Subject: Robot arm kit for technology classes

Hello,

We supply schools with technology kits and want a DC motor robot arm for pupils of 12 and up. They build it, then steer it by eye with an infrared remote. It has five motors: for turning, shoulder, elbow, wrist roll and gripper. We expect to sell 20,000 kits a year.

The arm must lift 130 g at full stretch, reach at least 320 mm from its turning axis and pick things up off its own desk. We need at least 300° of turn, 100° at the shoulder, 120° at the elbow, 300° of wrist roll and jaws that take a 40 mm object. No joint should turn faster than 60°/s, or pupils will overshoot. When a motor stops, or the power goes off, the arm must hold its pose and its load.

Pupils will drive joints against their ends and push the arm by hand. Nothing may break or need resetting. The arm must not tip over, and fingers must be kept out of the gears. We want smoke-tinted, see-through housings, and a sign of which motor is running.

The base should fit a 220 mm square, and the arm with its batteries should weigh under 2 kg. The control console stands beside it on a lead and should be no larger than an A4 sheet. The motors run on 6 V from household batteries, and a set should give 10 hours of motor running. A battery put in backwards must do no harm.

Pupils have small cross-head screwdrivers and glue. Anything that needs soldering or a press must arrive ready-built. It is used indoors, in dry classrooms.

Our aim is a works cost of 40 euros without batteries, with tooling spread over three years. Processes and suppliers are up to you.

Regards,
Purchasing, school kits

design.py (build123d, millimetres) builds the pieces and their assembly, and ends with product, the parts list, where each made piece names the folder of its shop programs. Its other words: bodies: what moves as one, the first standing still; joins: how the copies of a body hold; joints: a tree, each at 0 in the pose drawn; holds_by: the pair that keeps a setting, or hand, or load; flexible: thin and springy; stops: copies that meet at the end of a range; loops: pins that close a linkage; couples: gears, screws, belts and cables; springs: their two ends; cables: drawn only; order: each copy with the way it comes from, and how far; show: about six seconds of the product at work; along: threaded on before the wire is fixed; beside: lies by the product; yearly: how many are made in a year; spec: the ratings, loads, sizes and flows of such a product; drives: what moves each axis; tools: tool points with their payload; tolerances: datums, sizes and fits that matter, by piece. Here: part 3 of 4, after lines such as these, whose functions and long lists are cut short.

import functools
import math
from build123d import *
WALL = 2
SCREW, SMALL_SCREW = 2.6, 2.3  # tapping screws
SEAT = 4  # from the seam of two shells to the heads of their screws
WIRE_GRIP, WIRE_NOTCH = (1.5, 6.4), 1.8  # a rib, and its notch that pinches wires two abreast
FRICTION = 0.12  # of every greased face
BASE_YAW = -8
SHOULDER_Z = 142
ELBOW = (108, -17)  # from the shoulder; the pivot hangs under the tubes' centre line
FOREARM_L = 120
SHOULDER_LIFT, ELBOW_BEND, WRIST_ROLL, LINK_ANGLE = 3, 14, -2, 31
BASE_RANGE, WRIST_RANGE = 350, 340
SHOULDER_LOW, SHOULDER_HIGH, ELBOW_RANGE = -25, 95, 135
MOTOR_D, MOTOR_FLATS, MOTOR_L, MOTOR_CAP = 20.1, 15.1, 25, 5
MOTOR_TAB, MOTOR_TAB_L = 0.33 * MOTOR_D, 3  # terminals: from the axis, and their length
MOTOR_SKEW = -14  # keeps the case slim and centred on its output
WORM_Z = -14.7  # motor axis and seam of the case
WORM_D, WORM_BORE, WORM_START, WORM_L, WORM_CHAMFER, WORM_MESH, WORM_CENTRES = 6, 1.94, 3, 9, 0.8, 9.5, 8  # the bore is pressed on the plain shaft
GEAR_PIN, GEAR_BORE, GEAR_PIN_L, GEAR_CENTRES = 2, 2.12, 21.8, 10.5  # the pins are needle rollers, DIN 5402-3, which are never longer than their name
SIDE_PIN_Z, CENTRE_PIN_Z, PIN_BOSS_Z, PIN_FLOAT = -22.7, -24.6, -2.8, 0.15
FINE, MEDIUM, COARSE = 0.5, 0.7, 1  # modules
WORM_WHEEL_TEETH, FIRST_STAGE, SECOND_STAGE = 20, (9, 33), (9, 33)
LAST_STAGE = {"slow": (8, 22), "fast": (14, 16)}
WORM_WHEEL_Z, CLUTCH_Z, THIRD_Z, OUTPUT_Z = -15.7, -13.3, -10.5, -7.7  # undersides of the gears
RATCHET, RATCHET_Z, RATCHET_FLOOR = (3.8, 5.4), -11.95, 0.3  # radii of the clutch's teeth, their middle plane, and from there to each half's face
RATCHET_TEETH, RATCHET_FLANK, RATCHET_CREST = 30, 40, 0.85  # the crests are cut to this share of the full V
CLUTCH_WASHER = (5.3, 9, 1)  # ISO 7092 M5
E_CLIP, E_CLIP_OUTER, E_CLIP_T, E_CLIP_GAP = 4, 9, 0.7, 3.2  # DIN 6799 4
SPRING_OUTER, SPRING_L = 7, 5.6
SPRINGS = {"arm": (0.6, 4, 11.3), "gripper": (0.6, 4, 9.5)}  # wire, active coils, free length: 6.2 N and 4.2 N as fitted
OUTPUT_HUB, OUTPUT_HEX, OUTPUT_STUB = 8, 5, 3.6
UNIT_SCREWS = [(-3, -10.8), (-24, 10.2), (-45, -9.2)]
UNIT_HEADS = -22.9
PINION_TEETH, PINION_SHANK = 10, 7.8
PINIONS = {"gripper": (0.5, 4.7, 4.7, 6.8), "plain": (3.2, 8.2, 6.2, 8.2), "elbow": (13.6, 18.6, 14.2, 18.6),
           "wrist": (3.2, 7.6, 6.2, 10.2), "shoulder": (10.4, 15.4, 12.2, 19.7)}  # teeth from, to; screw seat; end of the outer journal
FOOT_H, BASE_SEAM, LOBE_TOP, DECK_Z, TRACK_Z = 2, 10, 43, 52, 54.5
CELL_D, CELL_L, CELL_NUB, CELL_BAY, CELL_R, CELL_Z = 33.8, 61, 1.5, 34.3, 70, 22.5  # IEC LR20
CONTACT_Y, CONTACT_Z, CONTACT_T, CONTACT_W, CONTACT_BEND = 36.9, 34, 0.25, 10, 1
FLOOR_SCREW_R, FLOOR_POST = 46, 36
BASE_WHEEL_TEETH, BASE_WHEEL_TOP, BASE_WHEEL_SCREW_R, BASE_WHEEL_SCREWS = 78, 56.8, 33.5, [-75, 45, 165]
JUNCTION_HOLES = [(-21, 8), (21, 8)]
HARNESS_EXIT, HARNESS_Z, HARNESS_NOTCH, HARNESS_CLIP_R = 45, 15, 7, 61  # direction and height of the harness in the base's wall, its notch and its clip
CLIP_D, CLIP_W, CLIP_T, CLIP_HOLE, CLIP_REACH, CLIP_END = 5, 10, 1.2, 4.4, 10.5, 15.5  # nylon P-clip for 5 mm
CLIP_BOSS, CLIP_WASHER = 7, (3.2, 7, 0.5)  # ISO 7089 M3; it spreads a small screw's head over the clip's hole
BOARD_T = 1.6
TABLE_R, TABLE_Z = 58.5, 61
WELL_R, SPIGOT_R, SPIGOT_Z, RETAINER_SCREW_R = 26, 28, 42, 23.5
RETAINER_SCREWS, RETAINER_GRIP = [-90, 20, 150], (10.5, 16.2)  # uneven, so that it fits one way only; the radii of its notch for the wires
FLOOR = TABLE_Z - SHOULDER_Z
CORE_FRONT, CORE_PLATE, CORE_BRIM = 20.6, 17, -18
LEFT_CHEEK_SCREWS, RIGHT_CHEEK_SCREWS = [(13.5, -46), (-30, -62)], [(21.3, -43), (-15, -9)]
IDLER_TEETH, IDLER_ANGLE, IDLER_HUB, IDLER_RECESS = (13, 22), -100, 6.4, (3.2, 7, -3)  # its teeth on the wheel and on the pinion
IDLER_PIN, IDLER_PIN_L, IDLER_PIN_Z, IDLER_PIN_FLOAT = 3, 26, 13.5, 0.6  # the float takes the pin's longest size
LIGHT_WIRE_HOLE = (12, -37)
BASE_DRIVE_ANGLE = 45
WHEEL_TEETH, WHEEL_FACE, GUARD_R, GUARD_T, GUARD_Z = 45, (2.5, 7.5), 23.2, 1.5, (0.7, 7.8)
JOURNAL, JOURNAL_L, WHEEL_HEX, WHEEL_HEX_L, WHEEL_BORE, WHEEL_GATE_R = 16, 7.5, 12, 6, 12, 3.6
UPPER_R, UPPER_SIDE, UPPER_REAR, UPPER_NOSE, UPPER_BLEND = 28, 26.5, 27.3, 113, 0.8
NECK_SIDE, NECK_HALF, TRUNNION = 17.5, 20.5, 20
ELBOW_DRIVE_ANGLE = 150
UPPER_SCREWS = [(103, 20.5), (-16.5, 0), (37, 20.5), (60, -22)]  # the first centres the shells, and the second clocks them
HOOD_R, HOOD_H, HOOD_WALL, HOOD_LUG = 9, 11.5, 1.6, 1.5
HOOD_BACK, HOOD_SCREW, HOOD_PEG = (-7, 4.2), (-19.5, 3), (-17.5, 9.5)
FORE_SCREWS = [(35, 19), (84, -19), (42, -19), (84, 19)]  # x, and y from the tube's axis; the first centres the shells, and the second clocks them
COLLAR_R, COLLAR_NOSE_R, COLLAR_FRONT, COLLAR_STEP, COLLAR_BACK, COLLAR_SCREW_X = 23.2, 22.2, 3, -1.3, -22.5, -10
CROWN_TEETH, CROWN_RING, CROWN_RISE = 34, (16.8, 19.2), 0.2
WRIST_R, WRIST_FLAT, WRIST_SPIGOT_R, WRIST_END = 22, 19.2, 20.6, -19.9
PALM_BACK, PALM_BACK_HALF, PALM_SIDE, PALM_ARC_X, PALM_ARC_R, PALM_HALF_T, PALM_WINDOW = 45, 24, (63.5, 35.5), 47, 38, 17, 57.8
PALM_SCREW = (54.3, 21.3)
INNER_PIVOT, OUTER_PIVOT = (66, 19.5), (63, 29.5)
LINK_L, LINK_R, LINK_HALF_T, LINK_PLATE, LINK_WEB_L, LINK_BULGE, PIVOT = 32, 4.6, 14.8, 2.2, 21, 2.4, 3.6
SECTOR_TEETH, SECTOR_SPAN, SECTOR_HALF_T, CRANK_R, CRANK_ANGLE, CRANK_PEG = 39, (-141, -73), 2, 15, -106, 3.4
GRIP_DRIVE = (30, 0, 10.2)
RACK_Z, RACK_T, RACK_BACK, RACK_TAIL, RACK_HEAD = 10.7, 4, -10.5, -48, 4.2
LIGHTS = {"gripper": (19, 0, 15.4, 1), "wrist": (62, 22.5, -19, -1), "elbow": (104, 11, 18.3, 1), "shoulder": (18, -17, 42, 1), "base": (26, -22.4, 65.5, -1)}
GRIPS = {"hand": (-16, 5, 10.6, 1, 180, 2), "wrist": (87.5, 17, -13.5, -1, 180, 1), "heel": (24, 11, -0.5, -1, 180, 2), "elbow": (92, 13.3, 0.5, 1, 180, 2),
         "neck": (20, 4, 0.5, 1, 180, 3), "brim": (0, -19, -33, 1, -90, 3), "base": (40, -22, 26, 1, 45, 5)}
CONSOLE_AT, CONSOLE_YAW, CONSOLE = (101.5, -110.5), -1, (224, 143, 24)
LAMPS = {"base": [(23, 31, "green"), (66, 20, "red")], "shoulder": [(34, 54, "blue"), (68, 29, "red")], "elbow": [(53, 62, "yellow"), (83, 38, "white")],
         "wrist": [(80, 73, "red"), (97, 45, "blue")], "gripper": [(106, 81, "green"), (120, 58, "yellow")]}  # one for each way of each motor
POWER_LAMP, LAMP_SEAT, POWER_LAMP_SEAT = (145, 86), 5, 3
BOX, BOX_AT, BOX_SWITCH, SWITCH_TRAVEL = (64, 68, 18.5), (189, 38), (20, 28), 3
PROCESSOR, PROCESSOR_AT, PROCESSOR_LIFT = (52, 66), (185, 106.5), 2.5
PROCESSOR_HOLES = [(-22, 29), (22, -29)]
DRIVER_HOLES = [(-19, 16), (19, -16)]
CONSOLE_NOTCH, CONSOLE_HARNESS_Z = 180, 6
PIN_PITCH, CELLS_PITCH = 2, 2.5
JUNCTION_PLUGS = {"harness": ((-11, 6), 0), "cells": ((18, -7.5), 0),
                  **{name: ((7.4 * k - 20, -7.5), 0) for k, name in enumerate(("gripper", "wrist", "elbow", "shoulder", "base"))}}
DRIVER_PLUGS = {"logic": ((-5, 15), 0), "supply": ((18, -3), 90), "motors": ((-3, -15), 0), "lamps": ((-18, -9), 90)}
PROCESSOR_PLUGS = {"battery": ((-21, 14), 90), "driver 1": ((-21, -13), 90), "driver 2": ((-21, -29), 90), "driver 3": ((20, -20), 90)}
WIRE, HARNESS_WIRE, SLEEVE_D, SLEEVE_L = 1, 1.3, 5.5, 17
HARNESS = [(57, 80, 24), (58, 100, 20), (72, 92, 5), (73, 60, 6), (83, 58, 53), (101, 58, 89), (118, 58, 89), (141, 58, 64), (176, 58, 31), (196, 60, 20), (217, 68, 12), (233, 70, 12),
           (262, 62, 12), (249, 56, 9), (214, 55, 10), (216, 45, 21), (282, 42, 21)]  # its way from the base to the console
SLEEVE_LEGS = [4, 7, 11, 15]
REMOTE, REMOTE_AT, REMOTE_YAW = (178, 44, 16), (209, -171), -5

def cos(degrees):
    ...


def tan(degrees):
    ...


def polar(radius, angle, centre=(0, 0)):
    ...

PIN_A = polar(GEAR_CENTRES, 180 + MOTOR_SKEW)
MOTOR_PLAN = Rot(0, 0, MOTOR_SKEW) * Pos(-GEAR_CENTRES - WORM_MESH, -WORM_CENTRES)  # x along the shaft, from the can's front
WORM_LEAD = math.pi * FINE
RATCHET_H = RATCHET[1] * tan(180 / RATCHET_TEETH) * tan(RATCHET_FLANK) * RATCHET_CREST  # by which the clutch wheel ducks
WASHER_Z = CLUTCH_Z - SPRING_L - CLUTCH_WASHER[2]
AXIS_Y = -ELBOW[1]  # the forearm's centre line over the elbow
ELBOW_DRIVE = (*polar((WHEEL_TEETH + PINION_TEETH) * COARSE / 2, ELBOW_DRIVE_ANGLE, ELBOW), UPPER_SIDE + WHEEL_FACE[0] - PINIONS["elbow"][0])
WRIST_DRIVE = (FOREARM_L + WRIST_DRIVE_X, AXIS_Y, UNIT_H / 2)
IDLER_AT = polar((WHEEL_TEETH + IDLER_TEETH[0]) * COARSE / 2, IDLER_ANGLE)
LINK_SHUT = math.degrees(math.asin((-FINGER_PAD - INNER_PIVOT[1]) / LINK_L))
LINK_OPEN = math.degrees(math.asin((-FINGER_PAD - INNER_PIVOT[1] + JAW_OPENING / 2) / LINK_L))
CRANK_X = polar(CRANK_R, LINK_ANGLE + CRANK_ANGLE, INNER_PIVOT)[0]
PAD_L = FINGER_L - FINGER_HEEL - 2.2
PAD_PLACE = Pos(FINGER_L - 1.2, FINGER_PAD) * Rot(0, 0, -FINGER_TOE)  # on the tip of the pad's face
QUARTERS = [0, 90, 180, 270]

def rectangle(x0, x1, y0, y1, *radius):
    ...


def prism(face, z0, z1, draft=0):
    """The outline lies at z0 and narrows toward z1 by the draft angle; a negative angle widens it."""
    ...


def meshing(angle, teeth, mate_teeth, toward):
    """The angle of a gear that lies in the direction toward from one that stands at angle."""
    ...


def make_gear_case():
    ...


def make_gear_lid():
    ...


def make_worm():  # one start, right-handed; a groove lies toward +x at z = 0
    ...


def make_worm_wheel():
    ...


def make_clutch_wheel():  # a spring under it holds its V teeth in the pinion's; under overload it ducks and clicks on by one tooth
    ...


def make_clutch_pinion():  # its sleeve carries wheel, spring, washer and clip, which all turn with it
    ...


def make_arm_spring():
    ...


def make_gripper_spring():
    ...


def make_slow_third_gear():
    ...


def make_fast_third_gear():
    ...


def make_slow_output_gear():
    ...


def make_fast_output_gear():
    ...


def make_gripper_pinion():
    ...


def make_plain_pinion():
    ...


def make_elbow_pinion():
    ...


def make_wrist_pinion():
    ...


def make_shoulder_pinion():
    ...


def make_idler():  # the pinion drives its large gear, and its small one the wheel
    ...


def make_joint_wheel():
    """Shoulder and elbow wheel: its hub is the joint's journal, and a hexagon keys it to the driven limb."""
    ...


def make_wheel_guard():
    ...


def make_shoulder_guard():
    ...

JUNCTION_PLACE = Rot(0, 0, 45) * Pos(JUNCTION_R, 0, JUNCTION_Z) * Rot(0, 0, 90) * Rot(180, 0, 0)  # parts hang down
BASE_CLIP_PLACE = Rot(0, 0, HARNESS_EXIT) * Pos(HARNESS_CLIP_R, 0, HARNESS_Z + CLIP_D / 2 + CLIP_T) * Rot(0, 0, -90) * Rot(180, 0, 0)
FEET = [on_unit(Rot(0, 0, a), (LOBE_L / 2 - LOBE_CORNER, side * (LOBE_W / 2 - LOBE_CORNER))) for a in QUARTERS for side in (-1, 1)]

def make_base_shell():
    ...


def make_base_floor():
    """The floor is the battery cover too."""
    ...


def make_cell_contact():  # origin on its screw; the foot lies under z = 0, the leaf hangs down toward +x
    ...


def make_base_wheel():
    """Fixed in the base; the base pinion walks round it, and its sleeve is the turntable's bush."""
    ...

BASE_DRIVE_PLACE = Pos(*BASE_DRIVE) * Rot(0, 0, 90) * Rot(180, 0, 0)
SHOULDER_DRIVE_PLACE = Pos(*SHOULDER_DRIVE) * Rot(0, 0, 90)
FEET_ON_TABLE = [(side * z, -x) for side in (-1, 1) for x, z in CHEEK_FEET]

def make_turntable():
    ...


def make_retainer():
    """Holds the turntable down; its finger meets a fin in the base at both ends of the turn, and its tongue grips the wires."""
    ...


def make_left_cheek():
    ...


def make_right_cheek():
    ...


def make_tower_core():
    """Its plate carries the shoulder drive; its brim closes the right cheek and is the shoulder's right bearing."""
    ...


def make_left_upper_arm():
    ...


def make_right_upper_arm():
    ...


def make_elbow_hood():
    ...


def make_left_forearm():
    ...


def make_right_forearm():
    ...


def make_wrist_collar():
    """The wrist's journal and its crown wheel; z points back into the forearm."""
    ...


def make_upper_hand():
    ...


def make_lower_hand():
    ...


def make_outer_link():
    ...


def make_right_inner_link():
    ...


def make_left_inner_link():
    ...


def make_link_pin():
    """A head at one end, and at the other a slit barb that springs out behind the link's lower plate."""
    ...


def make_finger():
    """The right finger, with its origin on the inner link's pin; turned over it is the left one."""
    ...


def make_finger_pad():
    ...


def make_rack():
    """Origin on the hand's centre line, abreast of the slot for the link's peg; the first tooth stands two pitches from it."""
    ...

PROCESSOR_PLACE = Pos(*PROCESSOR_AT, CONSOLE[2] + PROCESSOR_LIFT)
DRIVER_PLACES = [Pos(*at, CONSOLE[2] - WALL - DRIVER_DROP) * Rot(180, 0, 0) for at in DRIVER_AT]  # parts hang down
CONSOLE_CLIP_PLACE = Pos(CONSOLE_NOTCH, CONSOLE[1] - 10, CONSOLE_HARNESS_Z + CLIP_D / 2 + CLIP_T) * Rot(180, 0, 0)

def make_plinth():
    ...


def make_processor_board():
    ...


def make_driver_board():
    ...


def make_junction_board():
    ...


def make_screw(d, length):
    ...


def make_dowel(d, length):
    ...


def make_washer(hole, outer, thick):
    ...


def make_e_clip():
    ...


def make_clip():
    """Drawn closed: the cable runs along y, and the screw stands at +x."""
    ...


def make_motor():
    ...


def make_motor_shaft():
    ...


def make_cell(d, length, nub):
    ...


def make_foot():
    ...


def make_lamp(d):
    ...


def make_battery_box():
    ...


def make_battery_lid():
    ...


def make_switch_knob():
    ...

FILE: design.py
def make_remote():
    length, width, height = REMOTE
    with BuildPart() as remote:
        add(prism(rectangle(-length / 2, length / 2, -width / 2, width / 2, 5), 0, height))
        fillet(remote.faces().sort_by(Axis.Z)[0].edges(), 4)
        fillet(remote.faces().sort_by(Axis.Z)[-1].edges(), 1)
        with BuildSketch(Plane.XY.offset(height)):
            with Locations((-58, 0)):
                with GridLocations(9, 8.6, 4, 4):
                    SlotOverall(7.6, 5, rotation=90)
            with Locations((49, 0)):
                with GridLocations(9.2, 12, 4, 3):
                    SlotOverall(10.6, 5.6, rotation=90)
            with Locations((-80, -12)):
                SlotOverall(10, 5.6, rotation=90)
            with Locations((15, -12.5), (15, 12.5)):
                SlotOverall(22, 7.5)
            with Locations((-80, 14), (-35, -15), (-35, 15), (-3.5, -15), (-3.5, 15), (8.5, 0), (21, 0)):
                Circle(3.2)
            with Locations((-19, 0)):
                Circle(15.5)
                Circle(8.5, mode=Mode.SUBTRACT)
                Circle(7.3)
        extrude(amount=1.5)
    return remote.part


# ---- Where the links stand
FLIP = Rot(180, 0, 0)
base_at = Rot(0, 0, BASE_YAW)
tower_at = Plane((0, 0, SHOULDER_Z), x_dir=(0, -1, 0), z_dir=(-1, 0, 0)).location
upper_at = tower_at * Rot(0, 0, SHOULDER_LIFT)
fore_at = upper_at * Pos(*ELBOW) * Rot(0, 0, -ELBOW_BEND)
hand_at = fore_at * Pos(FOREARM_L, AXIS_Y) * Rot(WRIST_ROLL - 90, 0, 0)
collar_at = hand_at * Plane((0, 0, 0), x_dir=(0, -1, 0), z_dir=(-1, 0, 0)).location
console_at = Pos(*CONSOLE_AT) * Rot(0, 0, CONSOLE_YAW)
box_at = console_at * Pos(*BOX_AT, CONSOLE[2])
clips_at = [base_at * BASE_CLIP_PLACE, console_at * CONSOLE_CLIP_PLACE]
wheels_at = [upper_at * Pos(0, 0, NECK_SIDE), fore_at * Pos(0, 0, UPPER_SIDE)]
hood_at = upper_at * Pos(ELBOW_DRIVE[0], ELBOW_DRIVE[1], UPPER_SIDE)
link_at = lambda pivot, side: hand_at * Pos(pivot[0], side * pivot[1]) * Rot(0, 0, side * LINK_ANGLE)
finger_at = lambda side: link_at(INNER_PIVOT, side) * Pos(LINK_L, 0) * Rot(0, 0, -side * LINK_ANGLE)
fingers_at = [finger_at(-1) * FLIP, finger_at(1)]
inner_guards_at = [place * Pos(0, 0, GUARD_Z[0] + GUARD_T) * FLIP * Rot(0, 0, 90) for place in wheels_at]
outer_guards_at = [place * Pos(0, 0, GUARD_Z[1]) for place in wheels_at]
contacts_at = [base_at * Rot(0, 0, a) * Pos(CELL_R, side * CONTACT_Y, CONTACT_Z) * Rot(0, 0, -side * 90) for a in QUARTERS for side in (-1, 1)]
lamp_at = lambda x, y, colour: console_at * Pos(x, y, CONSOLE[2] - LAMP_SEAT - 1)
lamps_of = lambda colour: [lamp_at(*lamp) for pair in LAMPS.values() for lamp in pair if lamp[2] == colour]
power_lamp_at = console_at * Pos(*POWER_LAMP, CONSOLE[2] - POWER_LAMP_SEAT - 1)
lights_at = {joint: frame * Pos(x, y, z) * Rot(180 * (toward < 0), 0, 0) * Pos(0, 0, -1)
             for (joint, (x, y, z, toward)), frame in zip(LIGHTS.items(), (hand_at, fore_at, upper_at, tower_at, Location()))}

# ---- The five power units, numbered from the gripper down, and the angles at which their teeth mesh
IDLER_TURN = meshing(SHOULDER_LIFT, WHEEL_TEETH, IDLER_TEETH[0], IDLER_ANGLE)
UNITS = {  # joint: place, the body that carries it, gear set, pinion, the pinion's angle
    "gripper": (hand_at * Pos(*GRIP_DRIVE), "hand", "slow", "gripper", 180 / PINION_TEETH - 90 + math.degrees((CRANK_X - GRIP_DRIVE[0]) / (PINION_TEETH * COARSE / 2))),
    "wrist": (fore_at * Pos(*WRIST_DRIVE), "forearm", "fast", "wrist", -WRIST_ROLL * CROWN_TEETH / PINION_TEETH),
    "elbow": (upper_at * Pos(*ELBOW_DRIVE), "upper arm", "slow", "elbow", meshing(-ELBOW_BEND, WHEEL_TEETH, PINION_TEETH, ELBOW_DRIVE_ANGLE)),
    "shoulder": (tower_at * SHOULDER_DRIVE_PLACE, "tower", "slow", "shoulder", meshing(IDLER_TURN, IDLER_TEETH[1], PINION_TEETH, -90) - 90),
    "base": (BASE_DRIVE_PLACE, "tower", "fast", "plain", 90 - meshing(BASE_YAW, BASE_WHEEL_TEETH, PINION_TEETH, BASE_DRIVE_ANGLE)),
}

def train(joint):
    """The places of one unit's pieces and the names of its copies."""
    place, carrier, speed, kind, output = UNITS[joint]
    third = meshing(output, LAST_STAGE[speed][1], LAST_STAGE[speed][0], 180 + MOTOR_SKEW)
    clutch = meshing(third, SECOND_STAGE[1], SECOND_STAGE[0], MOTOR_SKEW)
    wheel = meshing(clutch, FIRST_STAGE[1], FIRST_STAGE[0], 180 + MOTOR_SKEW)
    groove = WORM_MESH - WORM_START + WORM_WHEEL_TEETH * FINE / 2 * math.radians(wheel - MOTOR_SKEW + 90)
    motor = place * MOTOR_PLAN * Pos(0, 0, WORM_Z) * Plane.YZ.location
    before = [UNITS[name] for name in list(UNITS)[: list(UNITS).index(joint) + 1]]
    number, of_speed = len(before), sum(u[2] == speed for u in before)
    duty = "gripper" if joint == "gripper" else "arm"
    names = {piece: f"{piece}-{number}" for piece in ("Gear case", "Gear lid", "Motor", "Motor shaft", "Worm", "Worm wheel", "Clutch wheel", "Clutch pinion", "Clutch washer", "Clutch clip")}
    names |= {piece: f"{speed.title()} {piece.lower()}-{of_speed}" for piece in ("Third gear", "Output gear")}
    names |= {piece: f"{kind.title()} {piece.lower()}-1" for piece in ("Pinion", "Pinion screw")}
    names["Spring"] = f"{duty.title()} spring-{max(number - 1, 1)}"
    return {"joint": joint, "at": place, "carrier": carrier, "speed": speed, "kind": kind, "duty": duty, "names": names,
            "screws": [f"Case screw-{3 * number - k}" for k in (2, 1, 0)], "pins": [f"Gear pin-{2 * number - k}" for k in (1, 0)],
            "output": place * Rot(0, 0, output), "third": place * Pos(*PIN_A) * Rot(0, 0, third), "clutch": place * Rot(0, 0, clutch),
            "wheel": place * Pos(*PIN_A) * Rot(0, 0, wheel), "motor": motor, "worm": motor * Pos(0, 0, WORM_START) * Rot(0, 0, -360 * groove / WORM_LEAD)}


TRAINS = [train(joint) for joint in UNITS]
having = lambda key, value: [t for t in TRAINS if t[key] == value]
pinion_seat = lambda t: t["output"] * Pos(0, 0, PINIONS[t["kind"]][2])
spring_seat = lambda t: t["clutch"] * Pos(0, 0, CLUTCH_Z - SPRING_L)

if __name__ == "__main__":
    gear_case, gear_lid, motor, motor_shaft, worm = make_gear_case(), make_gear_lid(), make_motor(), make_motor_shaft(), make_worm()
    worm_wheel, clutch_wheel, clutch_pinion = make_worm_wheel(), make_clutch_wheel(), make_clutch_pinion()
    slow_third, fast_third, slow_output, fast_output = make_slow_third_gear(), make_fast_third_gear(), make_slow_output_gear(), make_fast_output_gear()
    washer, e_clip, joint_wheel, guard = make_washer(*CLUTCH_WASHER), make_e_clip(), make_joint_wheel(), make_wheel_guard()
    gear_pin, arm_spring, clip = make_dowel(GEAR_PIN, GEAR_PIN_L), make_arm_spring(), make_clip()
    outer_link, link_pin, finger, pad = make_outer_link(), make_link_pin(), make_finger(), make_finger_pad()
    contact, d_cell, aa_cell, foot = make_cell_contact(), make_cell(CELL_D, CELL_L, 9), make_cell(14.3, 50.3, 5.1), make_foot()
    driver_board, lamp, small_lamp = make_driver_board(), make_lamp(5), make_lamp(3)
    screw8, screw10, screw12 = (make_screw(SCREW, length) for length in (8, 10, 12))
    small6, small8, small14, small16 = (make_screw(SMALL_SCREW, length) for length in (6, 8, 14, 16))
    assembly = Compound(children=[
        base_at * make_base_shell(),  # Base shell-1
        base_at * make_base_floor(),  # Base floor-1
        *[base_at * Pos(*polar(FLOOR_SCREW_R, a), FLOOR_POST - WALL) * FLIP * screw10 for a in QUARTERS],  # Floor screw
        *[base_at * Pos(*at, FOOT_H) * foot for at in FEET],  # Foot
        *[place * contact for place in contacts_at],  # Cell contact
        *[place * Pos(0, 0, -CONTACT_T) * FLIP * small6 for place in contacts_at],  # Contact screw
        *[base_at * Rot(0, 0, a) * Pos(CELL_R, -CELL_L / 2, CELL_Z) * Rot(-90, 0, 0) * d_cell for a in QUARTERS],  # D cell
        base_at * JUNCTION_PLACE * make_junction_board(),  # Junction board-1
        *[base_at * JUNCTION_PLACE * Pos(*at, BOARD_T) * screw8 for at in JUNCTION_HOLES],  # Junction screw
        *[place * clip for place in clips_at],  # Harness clip
        *[place * Pos(CLIP_REACH, 0, 2 * CLIP_T + 0.01) * make_washer(*CLIP_WASHER) for place in clips_at],  # Clip washer
        *[place * Pos(CLIP_REACH, 0, 2 * CLIP_T + 0.01 + CLIP_WASHER[2]) * screw12 for place in clips_at],  # Clip screw
        base_at * make_base_wheel(),  # Base wheel-1
        *[base_at * Pos(*polar(BASE_WHEEL_SCREW_R, a), DECK_Z + WALL) * screw8 for a in BASE_WHEEL_SCREWS],  # Base wheel screw
        Pos(0, 0, 0) * make_turntable(),  # Turntable-1
        Pos(0, 0, 0) * make_retainer(),  # Retainer-1
        *[Pos(*polar(RETAINER_SCREW_R, a), SPIGOT_Z - WALL) * FLIP * screw8 for a in RETAINER_SCREWS],  # Retainer screw
        *[Pos(*at, TABLE_Z - WALL) * FLIP * screw10 for at in FEET_ON_TABLE],  # Tower screw
        tower_at * make_tower_core(),  # Tower core-1
        tower_at * make_left_cheek(),  # Left cheek-1
        tower_at * make_right_cheek(),  # Right cheek-1
        *[tower_at * Pos(*at, CORE_PLATE + 2 * WALL) * screw10 for at in LEFT_CHEEK_SCREWS],  # Left cheek screw
        *[tower_at * Pos(*at, CORE_BRIM - 2 * WALL - 6) * FLIP * screw8 for at in RIGHT_CHEEK_SCREWS],  # Right cheek screw
        *[tower_at * SHOULDER_DRIVE_PLACE * Pos(*at, WALL) * small8 for at in UNIT_SCREWS[:2]],  # Shoulder unit screw
        *[BASE_DRIVE_PLACE * Pos(*at, WALL) * small8 for at in UNIT_SCREWS[:2]],  # Base unit screw
        tower_at * Pos(*IDLER_AT, NECK_SIDE) * Rot(0, 0, IDLER_TURN) * make_idler(),  # Idler-1
        tower_at * Pos(*IDLER_AT, IDLER_PIN_Z) * make_dowel(IDLER_PIN, IDLER_PIN_L),  # Idler pin-1
        *[place * joint_wheel for place in wheels_at],  # Joint wheel
        *[place * guard for place in (*inner_guards_at, outer_guards_at[1])],  # Wheel guard
        outer_guards_at[0] * make_shoulder_guard(),  # Shoulder guard-1
        *[place * Pos(0, 0, WALL - JOURNAL_L - WHEEL_HEX_L) * screw8 for place in wheels_at],  # Wheel screw
        upper_at * make_left_upper_arm(),  # Left upper arm-1
        upper_at * make_right_upper_arm(),  # Right upper arm-1
        *[upper_at * Pos(*at, -SEAT) * FLIP * screw12 for at in UPPER_SCREWS],  # Upper arm screw
        hood_at * make_elbow_hood(),  # Elbow hood-1
        hood_at * Pos(*HOOD_SCREW, HOOD_LUG) * screw8,  # Hood screw-1
        fore_at * make_left_forearm(),  # Left forearm-1
        fore_at * make_right_forearm(),  # Right forearm-1
        *[fore_at * Pos(x, AXIS_Y + y, -SEAT) * FLIP * screw12 for x, y in FORE_SCREWS],  # Forearm screw
        collar_at * make_wrist_collar(),  # Wrist collar-1
        hand_at * Pos(COLLAR_SCREW_X, 0, WRIST_SPIGOT_R) * screw8,  # Collar screw-1
        hand_at * make_upper_hand(),  # Upper hand-1
        hand_at * make_lower_hand(),  # Lower hand-1
        *[hand_at * turn * Pos(*PALM_SCREW, SEAT) * screw12 for turn in (Rot(0, 0, 0), FLIP)],  # Palm screw
        hand_at * Pos(CRANK_X, 0, RACK_Z) * make_rack(),  # Rack-1
        link_at(INNER_PIVOT, -1) * make_left_inner_link(),  # Left inner link-1
        link_at(INNER_PIVOT, 1) * make_right_inner_link(),  # Right inner link-1
        link_at(OUTER_PIVOT, -1) * FLIP * outer_link,  # Outer link-1
        link_at(OUTER_PIVOT, 1) * outer_link,  # Outer link-2
        *[link_at(pivot, side) * Pos(LINK_L, 0) * link_pin for side in (-1, 1) for pivot in (INNER_PIVOT, OUTER_PIVOT)],  # Link pin
        *[place * finger for place in fingers_at],  # Finger
        *[place * PAD_PLACE * Pos(-PAD_L / 2, 0) * Rot(-90, 0, 0) * pad for place in fingers_at],  # Finger pad
        *[t["at"] * gear_case for t in TRAINS],  # Gear case
        *[t["at"] * gear_lid for t in TRAINS],  # Gear lid
        *[t["at"] * Pos(*at, UNIT_HEADS) * FLIP * small14 for t in TRAINS for at in UNIT_SCREWS],  # Case screw
        *[t["at"] * Pos(*at) * gear_pin for t in TRAINS for at in ((*PIN_A, SIDE_PIN_Z), (0, 0, CENTRE_PIN_Z))],  # Gear pin
        *[spring_seat(t) * make_gripper_spring() for t in having("duty", "gripper")],  # Gripper spring
        *[spring_seat(t) * arm_spring for t in having("duty", "arm")],  # Arm spring
        *[t["motor"] * Rot(0, 0, 90) * motor for t in TRAINS],  # Motor
        *[t["motor"] * motor_shaft for t in TRAINS],  # Motor shaft
        *[t["worm"] * worm for t in TRAINS],  # Worm
        *[t["wheel"] * worm_wheel for t in TRAINS],  # Worm wheel
        *[t["clutch"] * clutch_wheel for t in TRAINS],  # Clutch wheel
        *[t["clutch"] * clutch_pinion for t in TRAINS],  # Clutch pinion
        *[t["clutch"] * Pos(0, 0, WASHER_Z) * washer for t in TRAINS],  # Clutch washer
        *[t["clutch"] * Pos(0, 0, WASHER_Z - E_CLIP_T) * e_clip for t in TRAINS],  # Clutch clip
        *[t["third"] * slow_third for t in having("speed", "slow")],  # Slow third gear
        *[t["third"] * fast_third for t in having("speed", "fast")],  # Fast third gear
        *[t["output"] * slow_output for t in having("speed", "slow")],  # Slow output gear
        *[t["output"] * fast_output for t in having("speed", "fast")],  # Fast output gear
        *[t["output"] * make_gripper_pinion() for t in having("kind", "gripper")],  # Gripper pinion
        *[t["output"] * make_wrist_pinion() for t in having("kind", "wrist")],  # Wrist pinion
        *[t["output"] * make_plain_pinion() for t in having("kind", "plain")],  # Plain pinion
        *[t["output"] * make_elbow_pinion() for t in having("kind", "elbow")],  # Elbow pinion
        *[t["output"] * make_shoulder_pinion() for t in having("kind", "shoulder")],  # Shoulder pinion
        *[pinion_seat(t) * small6 for t in having("kind", "gripper")],  # Gripper pinion screw
        *[pinion_seat(t) * small8 for t in having("kind", "wrist")],  # Wrist pinion screw
        *[pinion_seat(t) * small8 for t in having("kind", "plain")],  # Plain pinion screw
        *[pinion_seat(t) * small16 for t in having("kind", "elbow")],  # Elbow pinion screw
        *[pinion_seat(t) * small14 for t in having("kind", "shoulder")],  # Shoulder pinion screw
        console_at * make_plinth(),  # Plinth-1
        console_at * PROCESSOR_PLACE * make_processor_board(),  # Processor board-1
        *[console_at * PROCESSOR_PLACE * Pos(*at, BOARD_T) * screw8 for at in PROCESSOR_HOLES],  # Processor screw
        *[console_at * place * driver_board for place in DRIVER_PLACES],  # Driver board
        *[console_at * place * Pos(*at, BOARD_T) * screw8 for place in DRIVER_PLACES for at in DRIVER_HOLES],  # Driver screw
        *[place * lamp for place in lamps_of("red")],  # Red lamp
        *[place * lamp for place in lamps_of("green")],  # Green lamp
        *[place * lamp for place in lamps_of("blue")],  # Blue lamp
        *[place * lamp for place in lamps_of("yellow")],  # Yellow lamp
        *[place * lamp for place in lamps_of("white")],  # White lamp
        power_lamp_at * small_lamp,  # Power lamp-1
        lights_at["gripper"] * small_lamp,  # Gripper light-1
        lights_at["wrist"] * small_lamp,  # Wrist light-1
        lights_at["elbow"] * small_lamp,  # Elbow light-1
        lights_at["shoulder"] * small_lamp,  # Shoulder light-1
        lights_at["base"] * small_lamp,  # Base light-1
        box_at * make_battery_box(),  # Battery box-1
        box_at * make_battery_lid(),  # Battery lid-1
        box_at * Pos(BOX_SWITCH[0] + SWITCH_TRAVEL / 2, BOX_SWITCH[1], BOX[2]) * make_switch_knob(),  # Switch knob-1
        *[box_at * Pos(14.9 * (k - 1.5), -7.15 + 25.15 * (-1) ** k, 8.7) * Rot(90 * (-1) ** k, 0, 0) * aa_cell for k in range(4)],  # AA cell
        Pos(*REMOTE_AT) * Rot(0, 0, REMOTE_YAW) * make_remote(),  # Remote-1
    ])


# ---- The product
def spot(place, x=0, y=0, z=0):
    return [round(v, 4) for v in (place * Pos(x, y, z)).position]


def way(place, x=0, y=0, z=0):
    return [round(v, 6) for v in (place * Pos(x, y, z)).position - place.position]


def copies(name, *numbers):
    return [f"{name}-{n}" for n in numbers]


def hinge(name, on, moves, place, axis=(0, 0, 1), z=0, **more):
    return {"name": name, "type": "hinge", "on": on, "moves": moves, "at": spot(place, z=z), "axis": way(place, *axis), **more}


def put(names, place, x=0, y=0, z=0, travel=30):
    return {"put": [names] if isinstance(names, str) else names, "from": way(place, x, y, z), "travel": travel}


def group(name, first, *steps):
    return {"group": name, "steps": [{"put": [first] if isinstance(first, str) else first}, *steps]}


def made(material, finish, *names):
    return {name: {"folder": name.lower().replace(" ", "_"), "material": material, "finish": finish} for name in names}


def bought(what, *names, **more):
    return {name: {"bought": what, **more} for name in names}


def unit_fixed(t):
    return [t["names"][piece] for piece in ("Gear case", "Gear lid", "Motor")] + t["pins"] + t["screws"]


def unit_bodies(t):  # the halves of a clutch are one body, though they part and click round under overload
    members = {"output": ("Output gear", "Pinion", "Pinion screw"), "third": ("Third gear",), "clutch": ("Clutch wheel", "Clutch pinion", "Spring", "Clutch washer", "Clutch clip"),
               "wheel": ("Worm wheel",), "worm": ("Worm", "Motor shaft")}
    return {f"{t['joint']} {part}": [t["names"][piece] for piece in pieces] for part, pieces in members.items()}


def unit_joints(t):
    heights = {"output": OUTPUT_Z + 2, "third": THIRD_Z + 4, "clutch": CLUTCH_Z + 3, "wheel": WORM_Z, "worm": 0}
    return [hinge(f"{t['joint']} {part}", t["carrier"], f"{t['joint']} {part}", t[part], z=z) for part, z in heights.items()]


def unit_stages(t):
    """Follower, driver, ratio and the two copies that mesh, from the output back to the motor."""
    last = LAST_STAGE[t["speed"]]
    return [("third", "output", -last[1] / last[0], "Third gear", "Output gear"), ("clutch", "third", -SECOND_STAGE[1] / SECOND_STAGE[0], "Clutch pinion", "Third gear"),
            ("wheel", "clutch", -FIRST_STAGE[1] / FIRST_STAGE[0], "Worm wheel", "Clutch wheel"), ("worm", "wheel", -WORM_WHEEL_TEETH, "Worm", "Worm wheel")]


def unit_couples(t):
    return [{"follows": f"{t['joint']} {a}", "drive": f"{t['joint']} {b}", "ratio": ratio, "between": [t["names"][p], t["names"][q]]} for a, b, ratio, p, q in unit_stages(t)]


def unit_steps(t, with_pinion):
    n, at, joint = t["names"], t["at"], t["joint"]
    return [group(f"{joint} motor", [n["Motor"], n["Motor shaft"]], put(n["Worm"], t["motor"], z=1, travel=10)),
            group(f"{joint} clutch", n["Clutch pinion"], *(put(n[piece], at, z=-1, travel=15) for piece in ("Clutch wheel", "Spring", "Clutch washer")),
                  put(n["Clutch clip"], t["clutch"], x=-1, travel=10)),
            group(f"{joint} unit", n["Gear lid"], *(put(name, at, z=1) for name in (t["pins"], n["Worm wheel"], f"@{joint} motor", f"@{joint} clutch")),
                  *(put(n[piece], at, z=1) for piece in ("Third gear", "Output gear", "Gear case")), put(t["screws"], at, z=-1, travel=20),
                  *(pinion_steps(t) if with_pinion else []))]


def pinion_steps(t):
    return [put(t["names"][piece], t["at"], z=1, travel=25) for piece in ("Pinion", "Pinion screw")]


def finger_steps(side, name):
    k, link = (side + 3) // 2, link_at(INNER_PIVOT, side)
    return group(f"{name.lower()} finger", f"Finger-{k}", put(f"Finger pad-{k}", fingers_at[k - 1] * PAD_PLACE, y=-1, travel=10),
                 put(f"{name} inner link-1", link, x=-1, travel=20), put(f"Outer link-{k}", hand_at, y=side, travel=20),
                 put(copies("Link pin", 2 * k - 1, 2 * k), hand_at, z=1, travel=32))


def slip_torque(duty):
    """N m at which a clutch clicks on: the spring's force with the wheel ducked, on greased flanks."""
    wire, coils, free = SPRINGS[duty]
    rate = 70000 * wire**4 / (8 * (SPRING_OUTER - wire) ** 3 * coils)
    return rate * (free - SPRING_L + RATCHET_H) * sum(RATCHET) / 2 * math.tan(math.radians(RATCHET_FLANK) + math.atan(FRICTION)) / 1000


def stage_gain(module, teeth, bearings):
    """By how much a pair of gears raises the torque, after the friction in its teeth and in its two bearings, which are given by their diameters."""
    drag = math.prod(1 - FRICTION * d / (module * count * cos(20)) for count, d in zip(teeth, bearings))
    return teeth[1] / teeth[0] * (1 - 0.75 * math.pi * FRICTION * (1 / teeth[0] + 1 / teeth[1])) * drag


def drive(t, *outer):
    """outer: the teeth and bearings of each stage outside the unit. The motor is rated at 1 mN m, 0.35 A; the clutch sets the peak, and in the gripper the rating too."""
    after = [(FINE, SECOND_STAGE, (GEAR_PIN, GEAR_PIN)), (MEDIUM, LAST_STAGE[t["speed"]], (GEAR_PIN, OUTPUT_HUB)), *((COARSE, *stage) for stage in outer)]
    lead = math.atan(FINE / WORM_D)
    worm = WORM_WHEEL_TEETH * math.tan(lead) / math.tan(lead + math.atan(FRICTION / cos(20)))
    slip, gain = slip_torque(t["duty"]), math.prod(stage_gain(*stage) for stage in after)
    rated = min(0.001 * worm * stage_gain(FINE, FIRST_STAGE, (GEAR_PIN, GEAR_PIN)), 0.85 * slip)
    ratio = WORM_WHEEL_TEETH * math.prod(large / small for small, large in (FIRST_STAGE, *(stage[1] for stage in after)))
    return {"joint": t["joint"], "by": [t["names"]["Motor"], t["names"]["Motor shaft"]], "rated": round(rated * gain, 2), "peak": round(slip * gain, 2),
            "speed": round(6 * MOTOR_RPM / ratio)}


gripper, wrist, elbow, shoulder, base = TRAINS
world = Location()
SMOKE, DARK_SMOKE = "#2b281e clear", "#2b281e plastic"
WHITE, BLACK = "#f2efe2 plastic", "black plastic"
LAMP_TINTS = {"red": "#8a2630", "green": "#3f7a4c", "blue": "#3556a8", "yellow": "#c9b040", "white": "#d5d8d2"}
LAMP_COPIES = [f"{colour.title()} lamp-{k + 1}" for colour in LAMP_TINTS for k in range(len(lamps_of(colour)))] + ["Power lamp-1"]
MOTOR = "small brushed DC motor 130, 6 V, 12500 rpm"
MOTOR_RPM = 8300  # unloaded, on the 4 V that its bridge leaves
RANGES = {"base": [BASE_YAW - BASE_RANGE / 2, BASE_YAW + BASE_RANGE / 2], "shoulder": [SHOULDER_LOW - SHOULDER_LIFT, SHOULDER_HIGH - SHOULDER_LIFT],
          "elbow": [ELBOW_BEND - ELBOW_RANGE, ELBOW_BEND], "wrist": [-WRIST_RANGE / 2 - WRIST_ROLL, WRIST_RANGE / 2 - WRIST_ROLL],
          "gripper": [round(LINK_SHUT - LINK_ANGLE, 1), round(LINK_OPEN - LINK_ANGLE, 1)]}
STOPS = {"base": ["Retainer-1", "Base shell-1"], "shoulder": ["Right upper arm-1", "Tower core-1"], "elbow": ["Left forearm-1", "Left upper arm-1"],
         "wrist": ["Wrist collar-1", "Left forearm-1"]}  # nothing senses an end: a joint runs against its stop, and its clutch clicks
BATTERY_BOX = "closed battery box for 4 x AA, 6 V, with fins that let only a nub reach each plus contact, slide switch on top and lid underneath"

# ---- Wiring
# Motor rail: four D cells in series in the base, 6 V, on a plug of their own kind, fused at 0.75 A on the junction board, along two harness wires to the three driver boards.
# Logic rail: four AA cells in the switched box, fused at 0.35 A, 5 V from the processor board's regulator, 0.15 A for the processor, the bridges' logic and the lamps.
# The box's switch is the only stop: without the logic rail a transistor on each driver board cuts the motor rail from its bridges.
# Each motor has one L293D bridge (0.6 A, 1.2 A peak), which leaves it about 4 V, and its own pair of wires; the remote runs one motor at a time:
#   gripper and wrist on driver board 1, elbow and shoulder on board 2, base on board 3; by the harness to the junction board, then through the joints.
# A motor of 6 ohms takes 0.35 A at its rated load and 0.42 A while its clutch clicks; starting or stalled it takes 0.55 A, and 1 A for a moment if it is reversed.
# A 60 mA lamp across each motor lights in the limb while it runs; it comes soldered to its power unit. A 100 nF capacitor on the junction board quiets the brushes.
# The infrared receiver on the processor board is the only sensor; three six-way ribbons carry the logic rail and the ten outputs to the drivers.
# Each pair of outputs lights one of two lamps that are wired back to back; driver board 3 feeds the power lamp. There are no brakes and no encoders.
# Wires are gripped on both sides of every joint, so that they bend only in the loop between; a P-clip squeezes the taped harness at each end.
def cable(d, colour, corners, bend=4):
    """A cable along corners (body, point), rounded at each corner."""
    points = [Vector(point) for _, point in corners]
    legs = [b - a for a, b in zip(points, points[1:])]
    through = [(corners[0][0], points[0], legs[0])]
    for k, (before, after) in enumerate(zip(legs, legs[1:]), 1):
        room = min(before.length * (0.98 if k == 1 else 0.49), after.length * (0.98 if k == len(legs) - 1 else 0.49))
        reach = min(max(bend * d * tan(before.get_angle(after) / 2), 1), room)
        through += [(corners[k][0], points[k] - before.normalized() * reach, before), (corners[k][0], points[k] + after.normalized() * reach, after)]
    through.append((corners[-1][0], points[-1], legs[-1]))
    return {"d": d, "finish": f"{colour} plastic", "through": [[body, [round(v, 2) for v in point], [round(v, 3) for v in leg.normalized()]] for body, point, leg in through]}


def on(body, place, *points):
    return [(body, spot(place, *point)) for point in points]


def pin(plugs, name, number):
    at, angle = plugs[name]
    return polar((CELLS_PITCH if name == "cells" else PIN_PITCH) * number, angle, at)


def plug(board, plugs, name, number, rise=11):
    """From a connector's pin straight out of its board."""
    return on("base", board, *((*pin(plugs, name, number), BOARD_T + z) for z in (0, rise)))


def gripped(name, body, frame, pair, pole, before=4, after=4):
    """Straight through a wire grip, toward the base."""
    x, y, tip, toward, angle, _ = GRIPS[name]
    place = frame * Pos(x, y, tip + toward * (1.2 + pair * WIRE)) * Rot(0, 0, angle)
    return on(body, place, *((along, (pole - 0.5) * WIRE_NOTCH / 2, 0) for along in (-before, after)))


def motor_tail(t, pole):
    """From a motor's terminal straight back."""
    return on(t["carrier"], t["motor"], *((0, (2 * pole - 1) * MOTOR_TAB, -MOTOR_L - back) for back in (2.6, 5.8 if t["joint"] == "gripper" else 6.4)))


def motor_wire(t, pole):
    """From a motor's terminal through every joint below it, close to the axes, to the junction board."""
    joint, way_down = t["joint"], motor_tail(t, pole)
    pair, side = list(UNITS).index(joint), (pole - 0.5) * WIRE_NOTCH / 2
    notch = RETAINER_GRIP[0] + 1.2 + pair * WIRE
    if joint == "gripper":
        loop_x, z = COLLAR_BACK - 0.3, GRIPS["hand"][2] + 1.2
        way_down += gripped("hand", "hand", hand_at, 0, pole, 11.5 + side, 5.2)[::-1]
        way_down += on("hand", hand_at, (side - 4.5, -5 - side, z), (loop_x + side, -5 - side, z), (loop_x + side, -12, 0))  # round the collar's boss
        way_down += on("forearm", fore_at, (FOREARM_L + loop_x + side, AXIS_Y - 10, 3), (FOREARM_L + loop_x + side, AXIS_Y - 7, -9))  # the loop for the wrist's roll
        way_down += gripped("wrist", "forearm", fore_at, 0, pole, FOREARM_L + loop_x - GRIPS["wrist"][0], 55)
    if joint in ("gripper", "wrist"):
        way_down += gripped("heel", "forearm", fore_at, pair, pole, 5) + on("forearm", fore_at, (side, -1, 2 * pair - 1))
        way_down += gripped("elbow", "upper arm", upper_at, pair, pole, 9, 60)
    if joint in ("gripper", "wrist", "elbow"):
        way_down += gripped("neck", "upper arm", upper_at, pair, pole, 5) + on("upper arm", upper_at, (side, pair - 1, -10))
        way_down += gripped("brim", "tower", tower_at, pair, pole, 19, 23) + on("tower", tower_at, (side, GRIPS["brim"][1] - 23, -notch))
    if joint == "shoulder":
        way_down += on("tower", world, (notch, -side, SPIGOT_Z + 4))
    if joint == "base":
        way_down += on("tower", world, (35, -21 - 1.5 * pole, 91 + 1.2 * pole), (34, -7 - side, 91 + 1.2 * pole), (notch, -side, 91 + 1.2 * pole))
    way_down += on("tower", world, (notch, -side, SPIGOT_Z - 8), (pair - 2, -side, 22)) + on("base", base_at, (pair - 6, side - 14, 12 + pair))  # the loop for the base's turn
    return way_down + gripped("base", "base", base_at, pair, pole, 8, 5) + plug(base_at * JUNCTION_PLACE, JUNCTION_PLUGS, joint, pole, 17)[::-1]


HARNESS_COLOURS = ("red", "orange", "yellow", "green", "blue", "white", "brown", "grey", "purple", "pink", "red", "black")


def harness_wire(k):
    """Wires 1 to 10 feed the motors, 11 and 12 bring the motor rail; nine lie round three in the bundle."""
    ends = [spot(base_at, *polar(r, HARNESS_EXIT), HARNESS_Z) for r in (53, 82)], [spot(console_at, CONSOLE_NOTCH, CONSOLE[1] + y, CONSOLE_HARNESS_Z) for y in (4, -23)]
    u, v = polar(HARNESS_WIRE / 2 / cos(30), 120 * (k // 4)) if k % 4 == 3 else polar(1.5 * HARNESS_WIRE, 40 * (k - k // 4) + 20)
    points, across, corners = [Vector(p) for p in ends[0] + HARNESS + ends[1]], Vector(0, 0, 1), []
    for n, point in enumerate(points):
        along = ((points[min(n + 1, len(points) - 1)] - point).normalized() if n + 1 < len(points) else Vector()) + ((point - points[n - 1]).normalized() if n else Vector())
        along = along.normalized()
        across = (across - along * across.dot(along)).normalized()
        corners.append(("base", tuple(point + across * u + along.cross(across) * v)))
    end = plug(console_at * DRIVER_PLACES[k // 4], DRIVER_PLUGS, *(("motors", k % 4) if k < 10 else ("supply", k - 10)))
    return plug(base_at * JUNCTION_PLACE, JUNCTION_PLUGS, "harness", k, 15) + corners + end[::-1]


def contact_tag(k, run=22):
    """Where a wire is soldered to a cell contact's foot, and the way inward from there."""
    return on("base", contacts_at[k], (-1, (-1) ** k * 4, -CONTACT_T - 0.5), (-1, (-1) ** k * run, -CONTACT_T - 0.5))


def lamp_wire(place, leg, drop=7):
    return on("base", place, (1.25 * leg, 0, -3.5), (1.25 * leg, 0, -3.5 - drop))


def light_wire(t, pole):
    """Each motion light is wired across its motor. Spare wire lies in a loop under the upper arm's top, and lets the left cheek be laid aside."""
    joint, pair = t["joint"], (pole - 0.5) * 1.1
    x, y = LIGHT_WIRE_HOLE
    loop = [(48, 24.5, 3.5), (38, 24.6, 2.2), (30, 24, 6), (24.5, 23.6, 3)] if pole else [(48, 24.7, 0.8), (33, 24.9, 0.8), (28, 24.3, -3), (24.5, 23.6, 1)]
    frame, corners = {
        "gripper": (hand_at, [(17, 5 + pair, 12.6)]),
        "wrist": (fore_at, [(57, AXIS_Y + 1.4 + pair, -16.2), (33.5, AXIS_Y + 1.4 + pair, -16.2)]),
        "elbow": (upper_at, [(98, 18, 9 + pair), (90, 23.8, 1.6 + pair), (60, 23.8, 1.6 + pair), *loop, (29, 16, 8 + pair)]),
        "shoulder": (tower_at, [(16 + pair, -20, 34), *((x + pair, *at) for at in ((y, 31), (y, 7), (y - 33, 7), (y - 33, -1), (y - 8, -1), (y - 8, -9), (FLOOR - 16, -9)))]),
        "base": (world, [(LIGHTS["base"][0] + 2.3 * pair, LIGHTS["base"][1], 75.5 + pair)]),
    }[joint]
    grip = gripped("hand", "hand", hand_at, 1, pole, 11, 5.2) if joint == "gripper" else []
    return on(t["carrier"], lights_at[joint], (2.5 * pole - 1.25, 0, -2)) + on(t["carrier"], frame, *corners) + grip + motor_tail(t, pole)[::-1]

def battery_wire(pole):
    """From the battery box down a slot, in a loop that lets the box be turned over, and round the processor board's edge to the plug."""
    board, edge, y = console_at * PROCESSOR_PLACE, -PROCESSOR[0] / 2, pin(PROCESSOR_PLUGS, "battery", pole)[1]
    lane, low = edge + 1 + 1.2 * pole, 0.7 - PROCESSOR_LIFT
    start = BOX_AT[1] + BOX[1] / 2 - PROCESSOR_AT[1]
    loop = [(lane, -26.5, low), (lane, -26.5, -21), (lane, -4.5, -21), (lane, -4.5, low)]
    return on("base", board, (lane, start, low), *loop, (lane, y, low), (edge - 4, y, low), (edge - 4, y, BOARD_T + 10)) + plug(board, PROCESSOR_PLUGS, "battery", pole, 10)[::-1]


def sleeve(k):
    """Black tape round the harness, in the middle of one of its legs."""
    start, end = Vector(HARNESS[k]), Vector(HARNESS[k + 1])
    return [("base", tuple((start + end) / 2 + (end - start).normalized() * side * SLEEVE_L / 2)) for side in (-1, 1)]


def ribbon(k):
    """Six ways, given by their thickness: over the processor board's edge and down a slot to a driver board."""
    board, (x, y) = console_at * PROCESSOR_PLACE, pin(PROCESSOR_PLUGS, f"driver {k + 1}", 2.5)
    over = on("base", board, *((math.copysign(PROCESSOR[0] / 2 + 1.3, x), y, z) for z in (BOARD_T + 10, 3 - CONSOLE[2] - PROCESSOR_LIFT)))
    return plug(board, PROCESSOR_PLUGS, f"driver {k + 1}", 2.5, 10) + over + plug(console_at * DRIVER_PLACES[k], DRIVER_PLUGS, "logic", 2.5, 11.4)[::-1]


CABLES = [
    *(cable(WIRE, HARNESS_COLOURS[2 * k + pole], motor_wire(t, pole)) for k, t in enumerate(TRAINS) for pole in (0, 1)),
    *(cable(WIRE, "white", light_wire(t, pole)) for t in TRAINS for pole in (0, 1)),
    *(cable(HARNESS_WIRE, colour, harness_wire(k), 6) for k, colour in enumerate(HARNESS_COLOURS)),
    *(cable(SLEEVE_D, "black", sleeve(k)) for k in SLEEVE_LEGS),
    *(cable(SLEEVE_D, "black", on("base", place, *((0, end * (CLIP_W / 2 + 1), CLIP_D / 2 + CLIP_T) for end in (-1, 1)))) for place in clips_at),
    *(cable(WIRE, "blue", contact_tag(k) + contact_tag((k + 1) % 8)[::-1]) for k in (3, 5, 7)),
    *(cable(WIRE, colour, contact_tag(k, 13.5) + on("base", base_at, (*polar(67, 39 + 12 * pole), 33), (*polar(54, 62 + 3 * pole), 22))
            + plug(base_at * JUNCTION_PLACE, JUNCTION_PLUGS, "cells", pole, 19)[::-1])
      for pole, (k, colour) in enumerate(((1, "red"), (2, "black")))),
    *(cable(WIRE, colour, plug(console_at * DRIVER_PLACES[k], DRIVER_PLUGS, "supply", (0 if k == 0 else 2) + pole, 9)
            + plug(console_at * DRIVER_PLACES[k + 1], DRIVER_PLUGS, "supply", (2 if k else 0) + pole, 9)[::-1]) for k in (0, 1) for pole, colour in enumerate(("red", "black"))),
    *(cable(WIRE, "grey", ribbon(k)) for k in range(3)),
    *(cable(WIRE, colour, battery_wire(pole)) for pole, colour in enumerate(("red", "black"))),
    *(cable(WIRE, "white", plug(console_at * DRIVER_PLACES[k // 2], DRIVER_PLUGS, "lamps", 2 * (k % 2) + pole, 9) + lamp_wire(lamp_at(*LAMPS[joint][0]), 2 * pole - 1)[::-1])
      for k, joint in enumerate(UNITS) for pole in (0, 1)),
    *(cable(WIRE, "white", lamp_wire(lamp_at(*first), leg, 5) + lamp_wire(lamp_at(*second), -leg, 5)[::-1]) for first, second in LAMPS.values() for leg in (-1, 1)),
    *(cable(WIRE, colour, plug(console_at * DRIVER_PLACES[2], DRIVER_PLUGS, "lamps", 4 + pole, 9) + lamp_wire(power_lamp_at, 1 - 2 * pole)[::-1])
      for pole, colour in enumerate(("red", "black"))),
]

product = {
    "name": "DC motor robot arm kit with infrared console",
    "yearly": 20000,
    "pieces": {
        **made("PC", DARK_SMOKE, "Base shell", "Base floor", "Turntable", "Retainer", "Tower core", "Left cheek", "Right cheek", "Left upper arm", "Right upper arm", "Elbow hood",
                  "Lower hand", "Gear case", "Gear lid"),
        **made("PC", SMOKE, "Left forearm", "Right forearm", "Upper hand"),
        **made("ABS", "#24221c plastic", "Finger"),
        **made("ABS", BLACK, "Plinth"),
        **made("foam", "#1c1c1a rubber", "Finger pad"),
        **made("PC", "clear", "Wheel guard", "Shoulder guard"),
        **made("acetal (POM)", WHITE, "Worm", "Clutch wheel", "Clutch pinion", "Slow output gear", "Fast output gear", "Joint wheel", "Base wheel", "Wrist collar", "Rack",
                  "Left inner link", "Outer link", "Link pin", "Right inner link", "Shoulder pinion"),
        **made("PA6", WHITE, "Worm wheel", "Fast third gear", "Gripper pinion", "Wrist pinion", "Plain pinion"),
        **made("PA6-GF30", WHITE, "Idler", "Elbow pinion", "Slow third gear"),  # the small gears that lift the arm; each runs on acetal
        **made("stainless steel 304", "stainless steel", "Arm spring", "Gripper spring"),
        "Cell contact": {"folder": "cell_contact", "material": "spring steel", "finish": "nickel", "flexible": True},
        **made("FR4", BLACK, "Processor board"),
        **made("FR4", "green plastic", "Driver board", "Junction board"),
        **bought(MOTOR, "Motor", material="steel", finish="zinc steel", grams=16.6),
        **bought(MOTOR, "Motor shaft", material="steel", finish="steel", grams=0.27),
        **bought("needle roller 2 x 21.8, hardened steel, DIN 5402-3", "Gear pin", material="hardened steel, 60 HRC", finish="ground steel", grams=0.53),
        **bought("hardened dowel pin 3 m6 x 26, steel, ISO 8734", "Idler pin", material="hardened steel, 60 HRC", finish="ground steel", grams=1.44),
        **bought("small washer M5, 5.3 x 9 x 1, ISO 7092", "Clutch washer", material="steel", finish="zinc steel", grams=0.33),
        **bought("DIN6799 4", "Clutch clip"),
        **bought("nylon P-clip 5 mm, 10 wide, M4, black", "Harness clip", material="PA6", finish=BLACK, grams=0.6, flexible=True),
        **bought("TAPPING 2.3x6", "Contact screw", "Gripper pinion screw"),
        **bought("TAPPING 2.3x8", "Shoulder unit screw", "Base unit screw", "Wrist pinion screw", "Plain pinion screw"),
        **bought("TAPPING 2.3x14", "Case screw", "Shoulder pinion screw"),
        **bought("TAPPING 2.3x16", "Elbow pinion screw"),
        **bought("TAPPING 2.6x8", "Junction screw", "Base wheel screw", "Retainer screw", "Right cheek screw", "Wheel screw", "Hood screw", "Collar screw", "Processor screw", "Driver screw"),
        **bought("TAPPING 2.6x10", "Floor screw", "Tower screw", "Left cheek screw"),
        **bought("TAPPING 2.6x12", "Upper arm screw", "Forearm screw", "Palm screw", "Clip screw"),
        **bought("washer M3, 3.2 x 7 x 0.5, ISO 7089", "Clip washer", material="steel", finish="zinc steel", grams=0.12),
        **bought("FOOT 12x2", "Foot"),
        **bought("alkaline cell D LR20, 1.5 V", "D cell", material="steel", finish="dark grey paint", grams=140),
        **bought("CELL AA", "AA cell"),
        **{f"{colour.title()} lamp": {"bought": "LED 5", "finish": f"{tint} plastic"} for colour, tint in LAMP_TINTS.items()},
        **bought("LED 3", "Power lamp", finish="red plastic"),
        **{f"{joint.title()} light": {"bought": "miniature lamp T1, 3 mm, 5 V 60 mA, wire ends", "material": "glass", "finish": finish, "grams": 0.1}
           for joint, finish in zip(LIGHTS, ("clear", "yellow plastic", "green plastic", "red plastic", "blue plastic"))},
        **{name: {"bought": BATTERY_BOX, "material": "ABS", "finish": BLACK, "grams": grams} for name, grams in (("Battery box", 28.6), ("Battery lid", 7.4), ("Switch knob", 0.1))},
        **bought("universal infrared television remote with two AAA cells", "Remote", material="ABS", finish=BLACK, grams=85),
    },
    "bodies": {
        "base": ["Base shell-1"],  # it takes the console and the remote too, which stand loose on the table
        "tower": ["Turntable-1", "Retainer-1", *copies("Retainer screw", 1, 2, 3), *copies("Tower screw", 1, 2, 3, 4), "Tower core-1", "Left cheek-1", "Right cheek-1",
                  "Idler pin-1", "Shoulder light-1", "Base light-1", *unit_fixed(shoulder), *unit_fixed(base),
                  *(copy for name in ("Left cheek screw", "Right cheek screw", "Shoulder unit screw", "Base unit screw") for copy in copies(name, 1, 2))],
        "upper arm": ["Left upper arm-1", "Right upper arm-1", *copies("Upper arm screw", 1, 2, 3, 4), "Elbow hood-1", "Hood screw-1", "Joint wheel-1", "Wheel screw-1",
                      "Wheel guard-1", "Shoulder guard-1", "Elbow light-1", *unit_fixed(elbow)],
        "forearm": ["Left forearm-1", "Right forearm-1", *copies("Forearm screw", 1, 2, 3, 4), "Joint wheel-2", "Wheel screw-2",
                    *copies("Wheel guard", 2, 3), "Wrist light-1", *unit_fixed(wrist)],
        "hand": ["Upper hand-1", "Lower hand-1", "Wrist collar-1", "Collar screw-1", *copies("Palm screw", 1, 2), "Gripper light-1", *unit_fixed(gripper)],
        "left inner link": ["Left inner link-1", "Link pin-1"], "left outer link": ["Outer link-1", "Link pin-2"], "left finger": ["Finger-1", "Finger pad-1"],
        "right inner link": ["Right inner link-1", "Link pin-3"], "right outer link": ["Outer link-2", "Link pin-4"], "right finger": ["Finger-2", "Finger pad-2"],
        "rack": ["Rack-1"], "idler": ["Idler-1"], "switch knob": ["Switch knob-1"],
        **{name: members for t in TRAINS for name, members in unit_bodies(t).items()},
    },
    "joins": [
        *([t["names"]["Worm"], t["names"]["Motor shaft"], "press"] for t in TRAINS),
        *([t["names"]["Clutch clip"], t["names"]["Clutch pinion"], "snap"] for t in TRAINS),
        ["Shoulder guard-1", "Wheel guard-1", "glue"], ["Wheel guard-3", "Wheel guard-2", "glue"],
        *([f"Finger pad-{k}", f"Finger-{k}", "glue"] for k in (1, 2)),
        *([f"Link pin-{k}", link, "snap"] for k, link in enumerate(("Left inner link-1", "Outer link-1", "Right inner link-1", "Outer link-2"), 1)),
        *([f"{joint.title()} light-1", shell, "glue"] for joint, shell in zip(LIGHTS, ("Upper hand-1", "Right forearm-1", "Left upper arm-1", "Left cheek-1", "Turntable-1"))),
        *([foot, "Base floor-1", "glue"] for foot in copies("Foot", *range(1, 9))),
        *([lamp, "Plinth-1", "glue"] for lamp in LAMP_COPIES),
        ["Battery lid-1", "Plinth-1", "glue"],  # by double-sided tape, and the box unclips from its lid
    ],
    "joints": [
        hinge("base", "base", "tower", world, z=DECK_Z, range=RANGES["base"]),
        hinge("shoulder", "tower", "upper arm", tower_at, range=RANGES["shoulder"]),
        hinge("elbow", "upper arm", "forearm", fore_at, range=RANGES["elbow"], after={"shoulder": 60}),
        hinge("wrist", "forearm", "hand", hand_at * Pos(COLLAR_SCREW_X, 0), (1, 0, 0), range=RANGES["wrist"]),
        hinge("gripper", "hand", "left inner link", link_at(INNER_PIVOT, -1), (0, 0, -1), range=RANGES["gripper"]),
        hinge("right inner link", "hand", "right inner link", link_at(INNER_PIVOT, 1)),
        *(hinge(f"{name} outer link", "hand", f"{name} outer link", link_at(OUTER_PIVOT, side)) for side, name in ((-1, "left"), (1, "right"))),
        *(hinge(f"{name} finger", f"{name} inner link", f"{name} finger", finger_at(side)) for side, name in ((-1, "left"), (1, "right"))),
        {"name": "rack", "type": "slide", "on": "hand", "moves": "rack", "at": spot(hand_at, PALM_BACK, RACK_BACK + 2, RACK_Z + RACK_T / 2), "axis": way(hand_at, x=1)},
        hinge("idler", "tower", "idler", tower_at * Pos(*IDLER_AT), z=NECK_SIDE + 5),
        *(joint for t in TRAINS for joint in unit_joints(t)),
        {"name": "power switch", "type": "slide", "on": "base", "moves": "switch knob", "at": spot(box_at, *BOX_SWITCH, BOX[2]), "axis": way(box_at, x=1), "range": [-SWITCH_TRAVEL, 0],
         "holds_by": ["Switch knob-1", "Battery box-1"]},
    ],
    "stops": [{"joint": joint, "at": end, "between": pair} for joint, pair in STOPS.items() for end in RANGES[joint]]
    + [{"joint": "gripper", "at": RANGES["gripper"][1], "between": ["Rack-1", "Upper hand-1"]}],
    "loops": [
        *({"between": [f"{name} outer link", f"{name} finger"], "at": spot(link_at(OUTER_PIVOT, side), LINK_L), "axis": way(hand_at, z=1)}
          for side, name in ((-1, "left"), (1, "right"))),
        {"between": ["rack", "left inner link"], "type": "slot", "at": spot(link_at(INNER_PIVOT, -1), *polar(CRANK_R, -CRANK_ANGLE), RACK_Z + RACK_T / 2),
         "axis": way(hand_at, z=1), "along": way(hand_at, y=1)},
    ],
    "couples": [
        {"follows": "base output", "drive": "base", "ratio": -BASE_WHEEL_TEETH / PINION_TEETH, "between": [base["names"]["Pinion"], "Base wheel-1"]},
        {"follows": "idler", "drive": "shoulder", "ratio": -WHEEL_TEETH / IDLER_TEETH[0], "between": ["Idler-1", "Joint wheel-1"]},
        {"follows": "shoulder output", "drive": "idler", "ratio": -IDLER_TEETH[1] / PINION_TEETH, "between": [shoulder["names"]["Pinion"], "Idler-1"]},
        {"follows": "elbow output", "drive": "elbow", "ratio": -WHEEL_TEETH / PINION_TEETH, "between": [elbow["names"]["Pinion"], "Joint wheel-2"]},
        {"follows": "wrist output", "drive": "wrist", "ratio": -CROWN_TEETH / PINION_TEETH, "between": [wrist["names"]["Pinion"], "Wrist collar-1"]},
        {"follows": "right inner link", "drive": "gripper", "ratio": 1, "between": ["Right inner link-1", "Left inner link-1"]},
        {"follows": "gripper output", "drive": "rack", "ratio": math.degrees(2 / PINION_TEETH / COARSE), "between": [gripper["names"]["Pinion"], "Rack-1"]},
        *(couple for t in TRAINS for couple in unit_couples(t)),
    ],
    "springs": [{"copy": t["names"]["Spring"], "from": [f"{t['joint']} clutch", spot(spring_seat(t))], "to": [f"{t['joint']} clutch", spot(spring_seat(t), z=SPRING_L)]} for t in TRAINS],
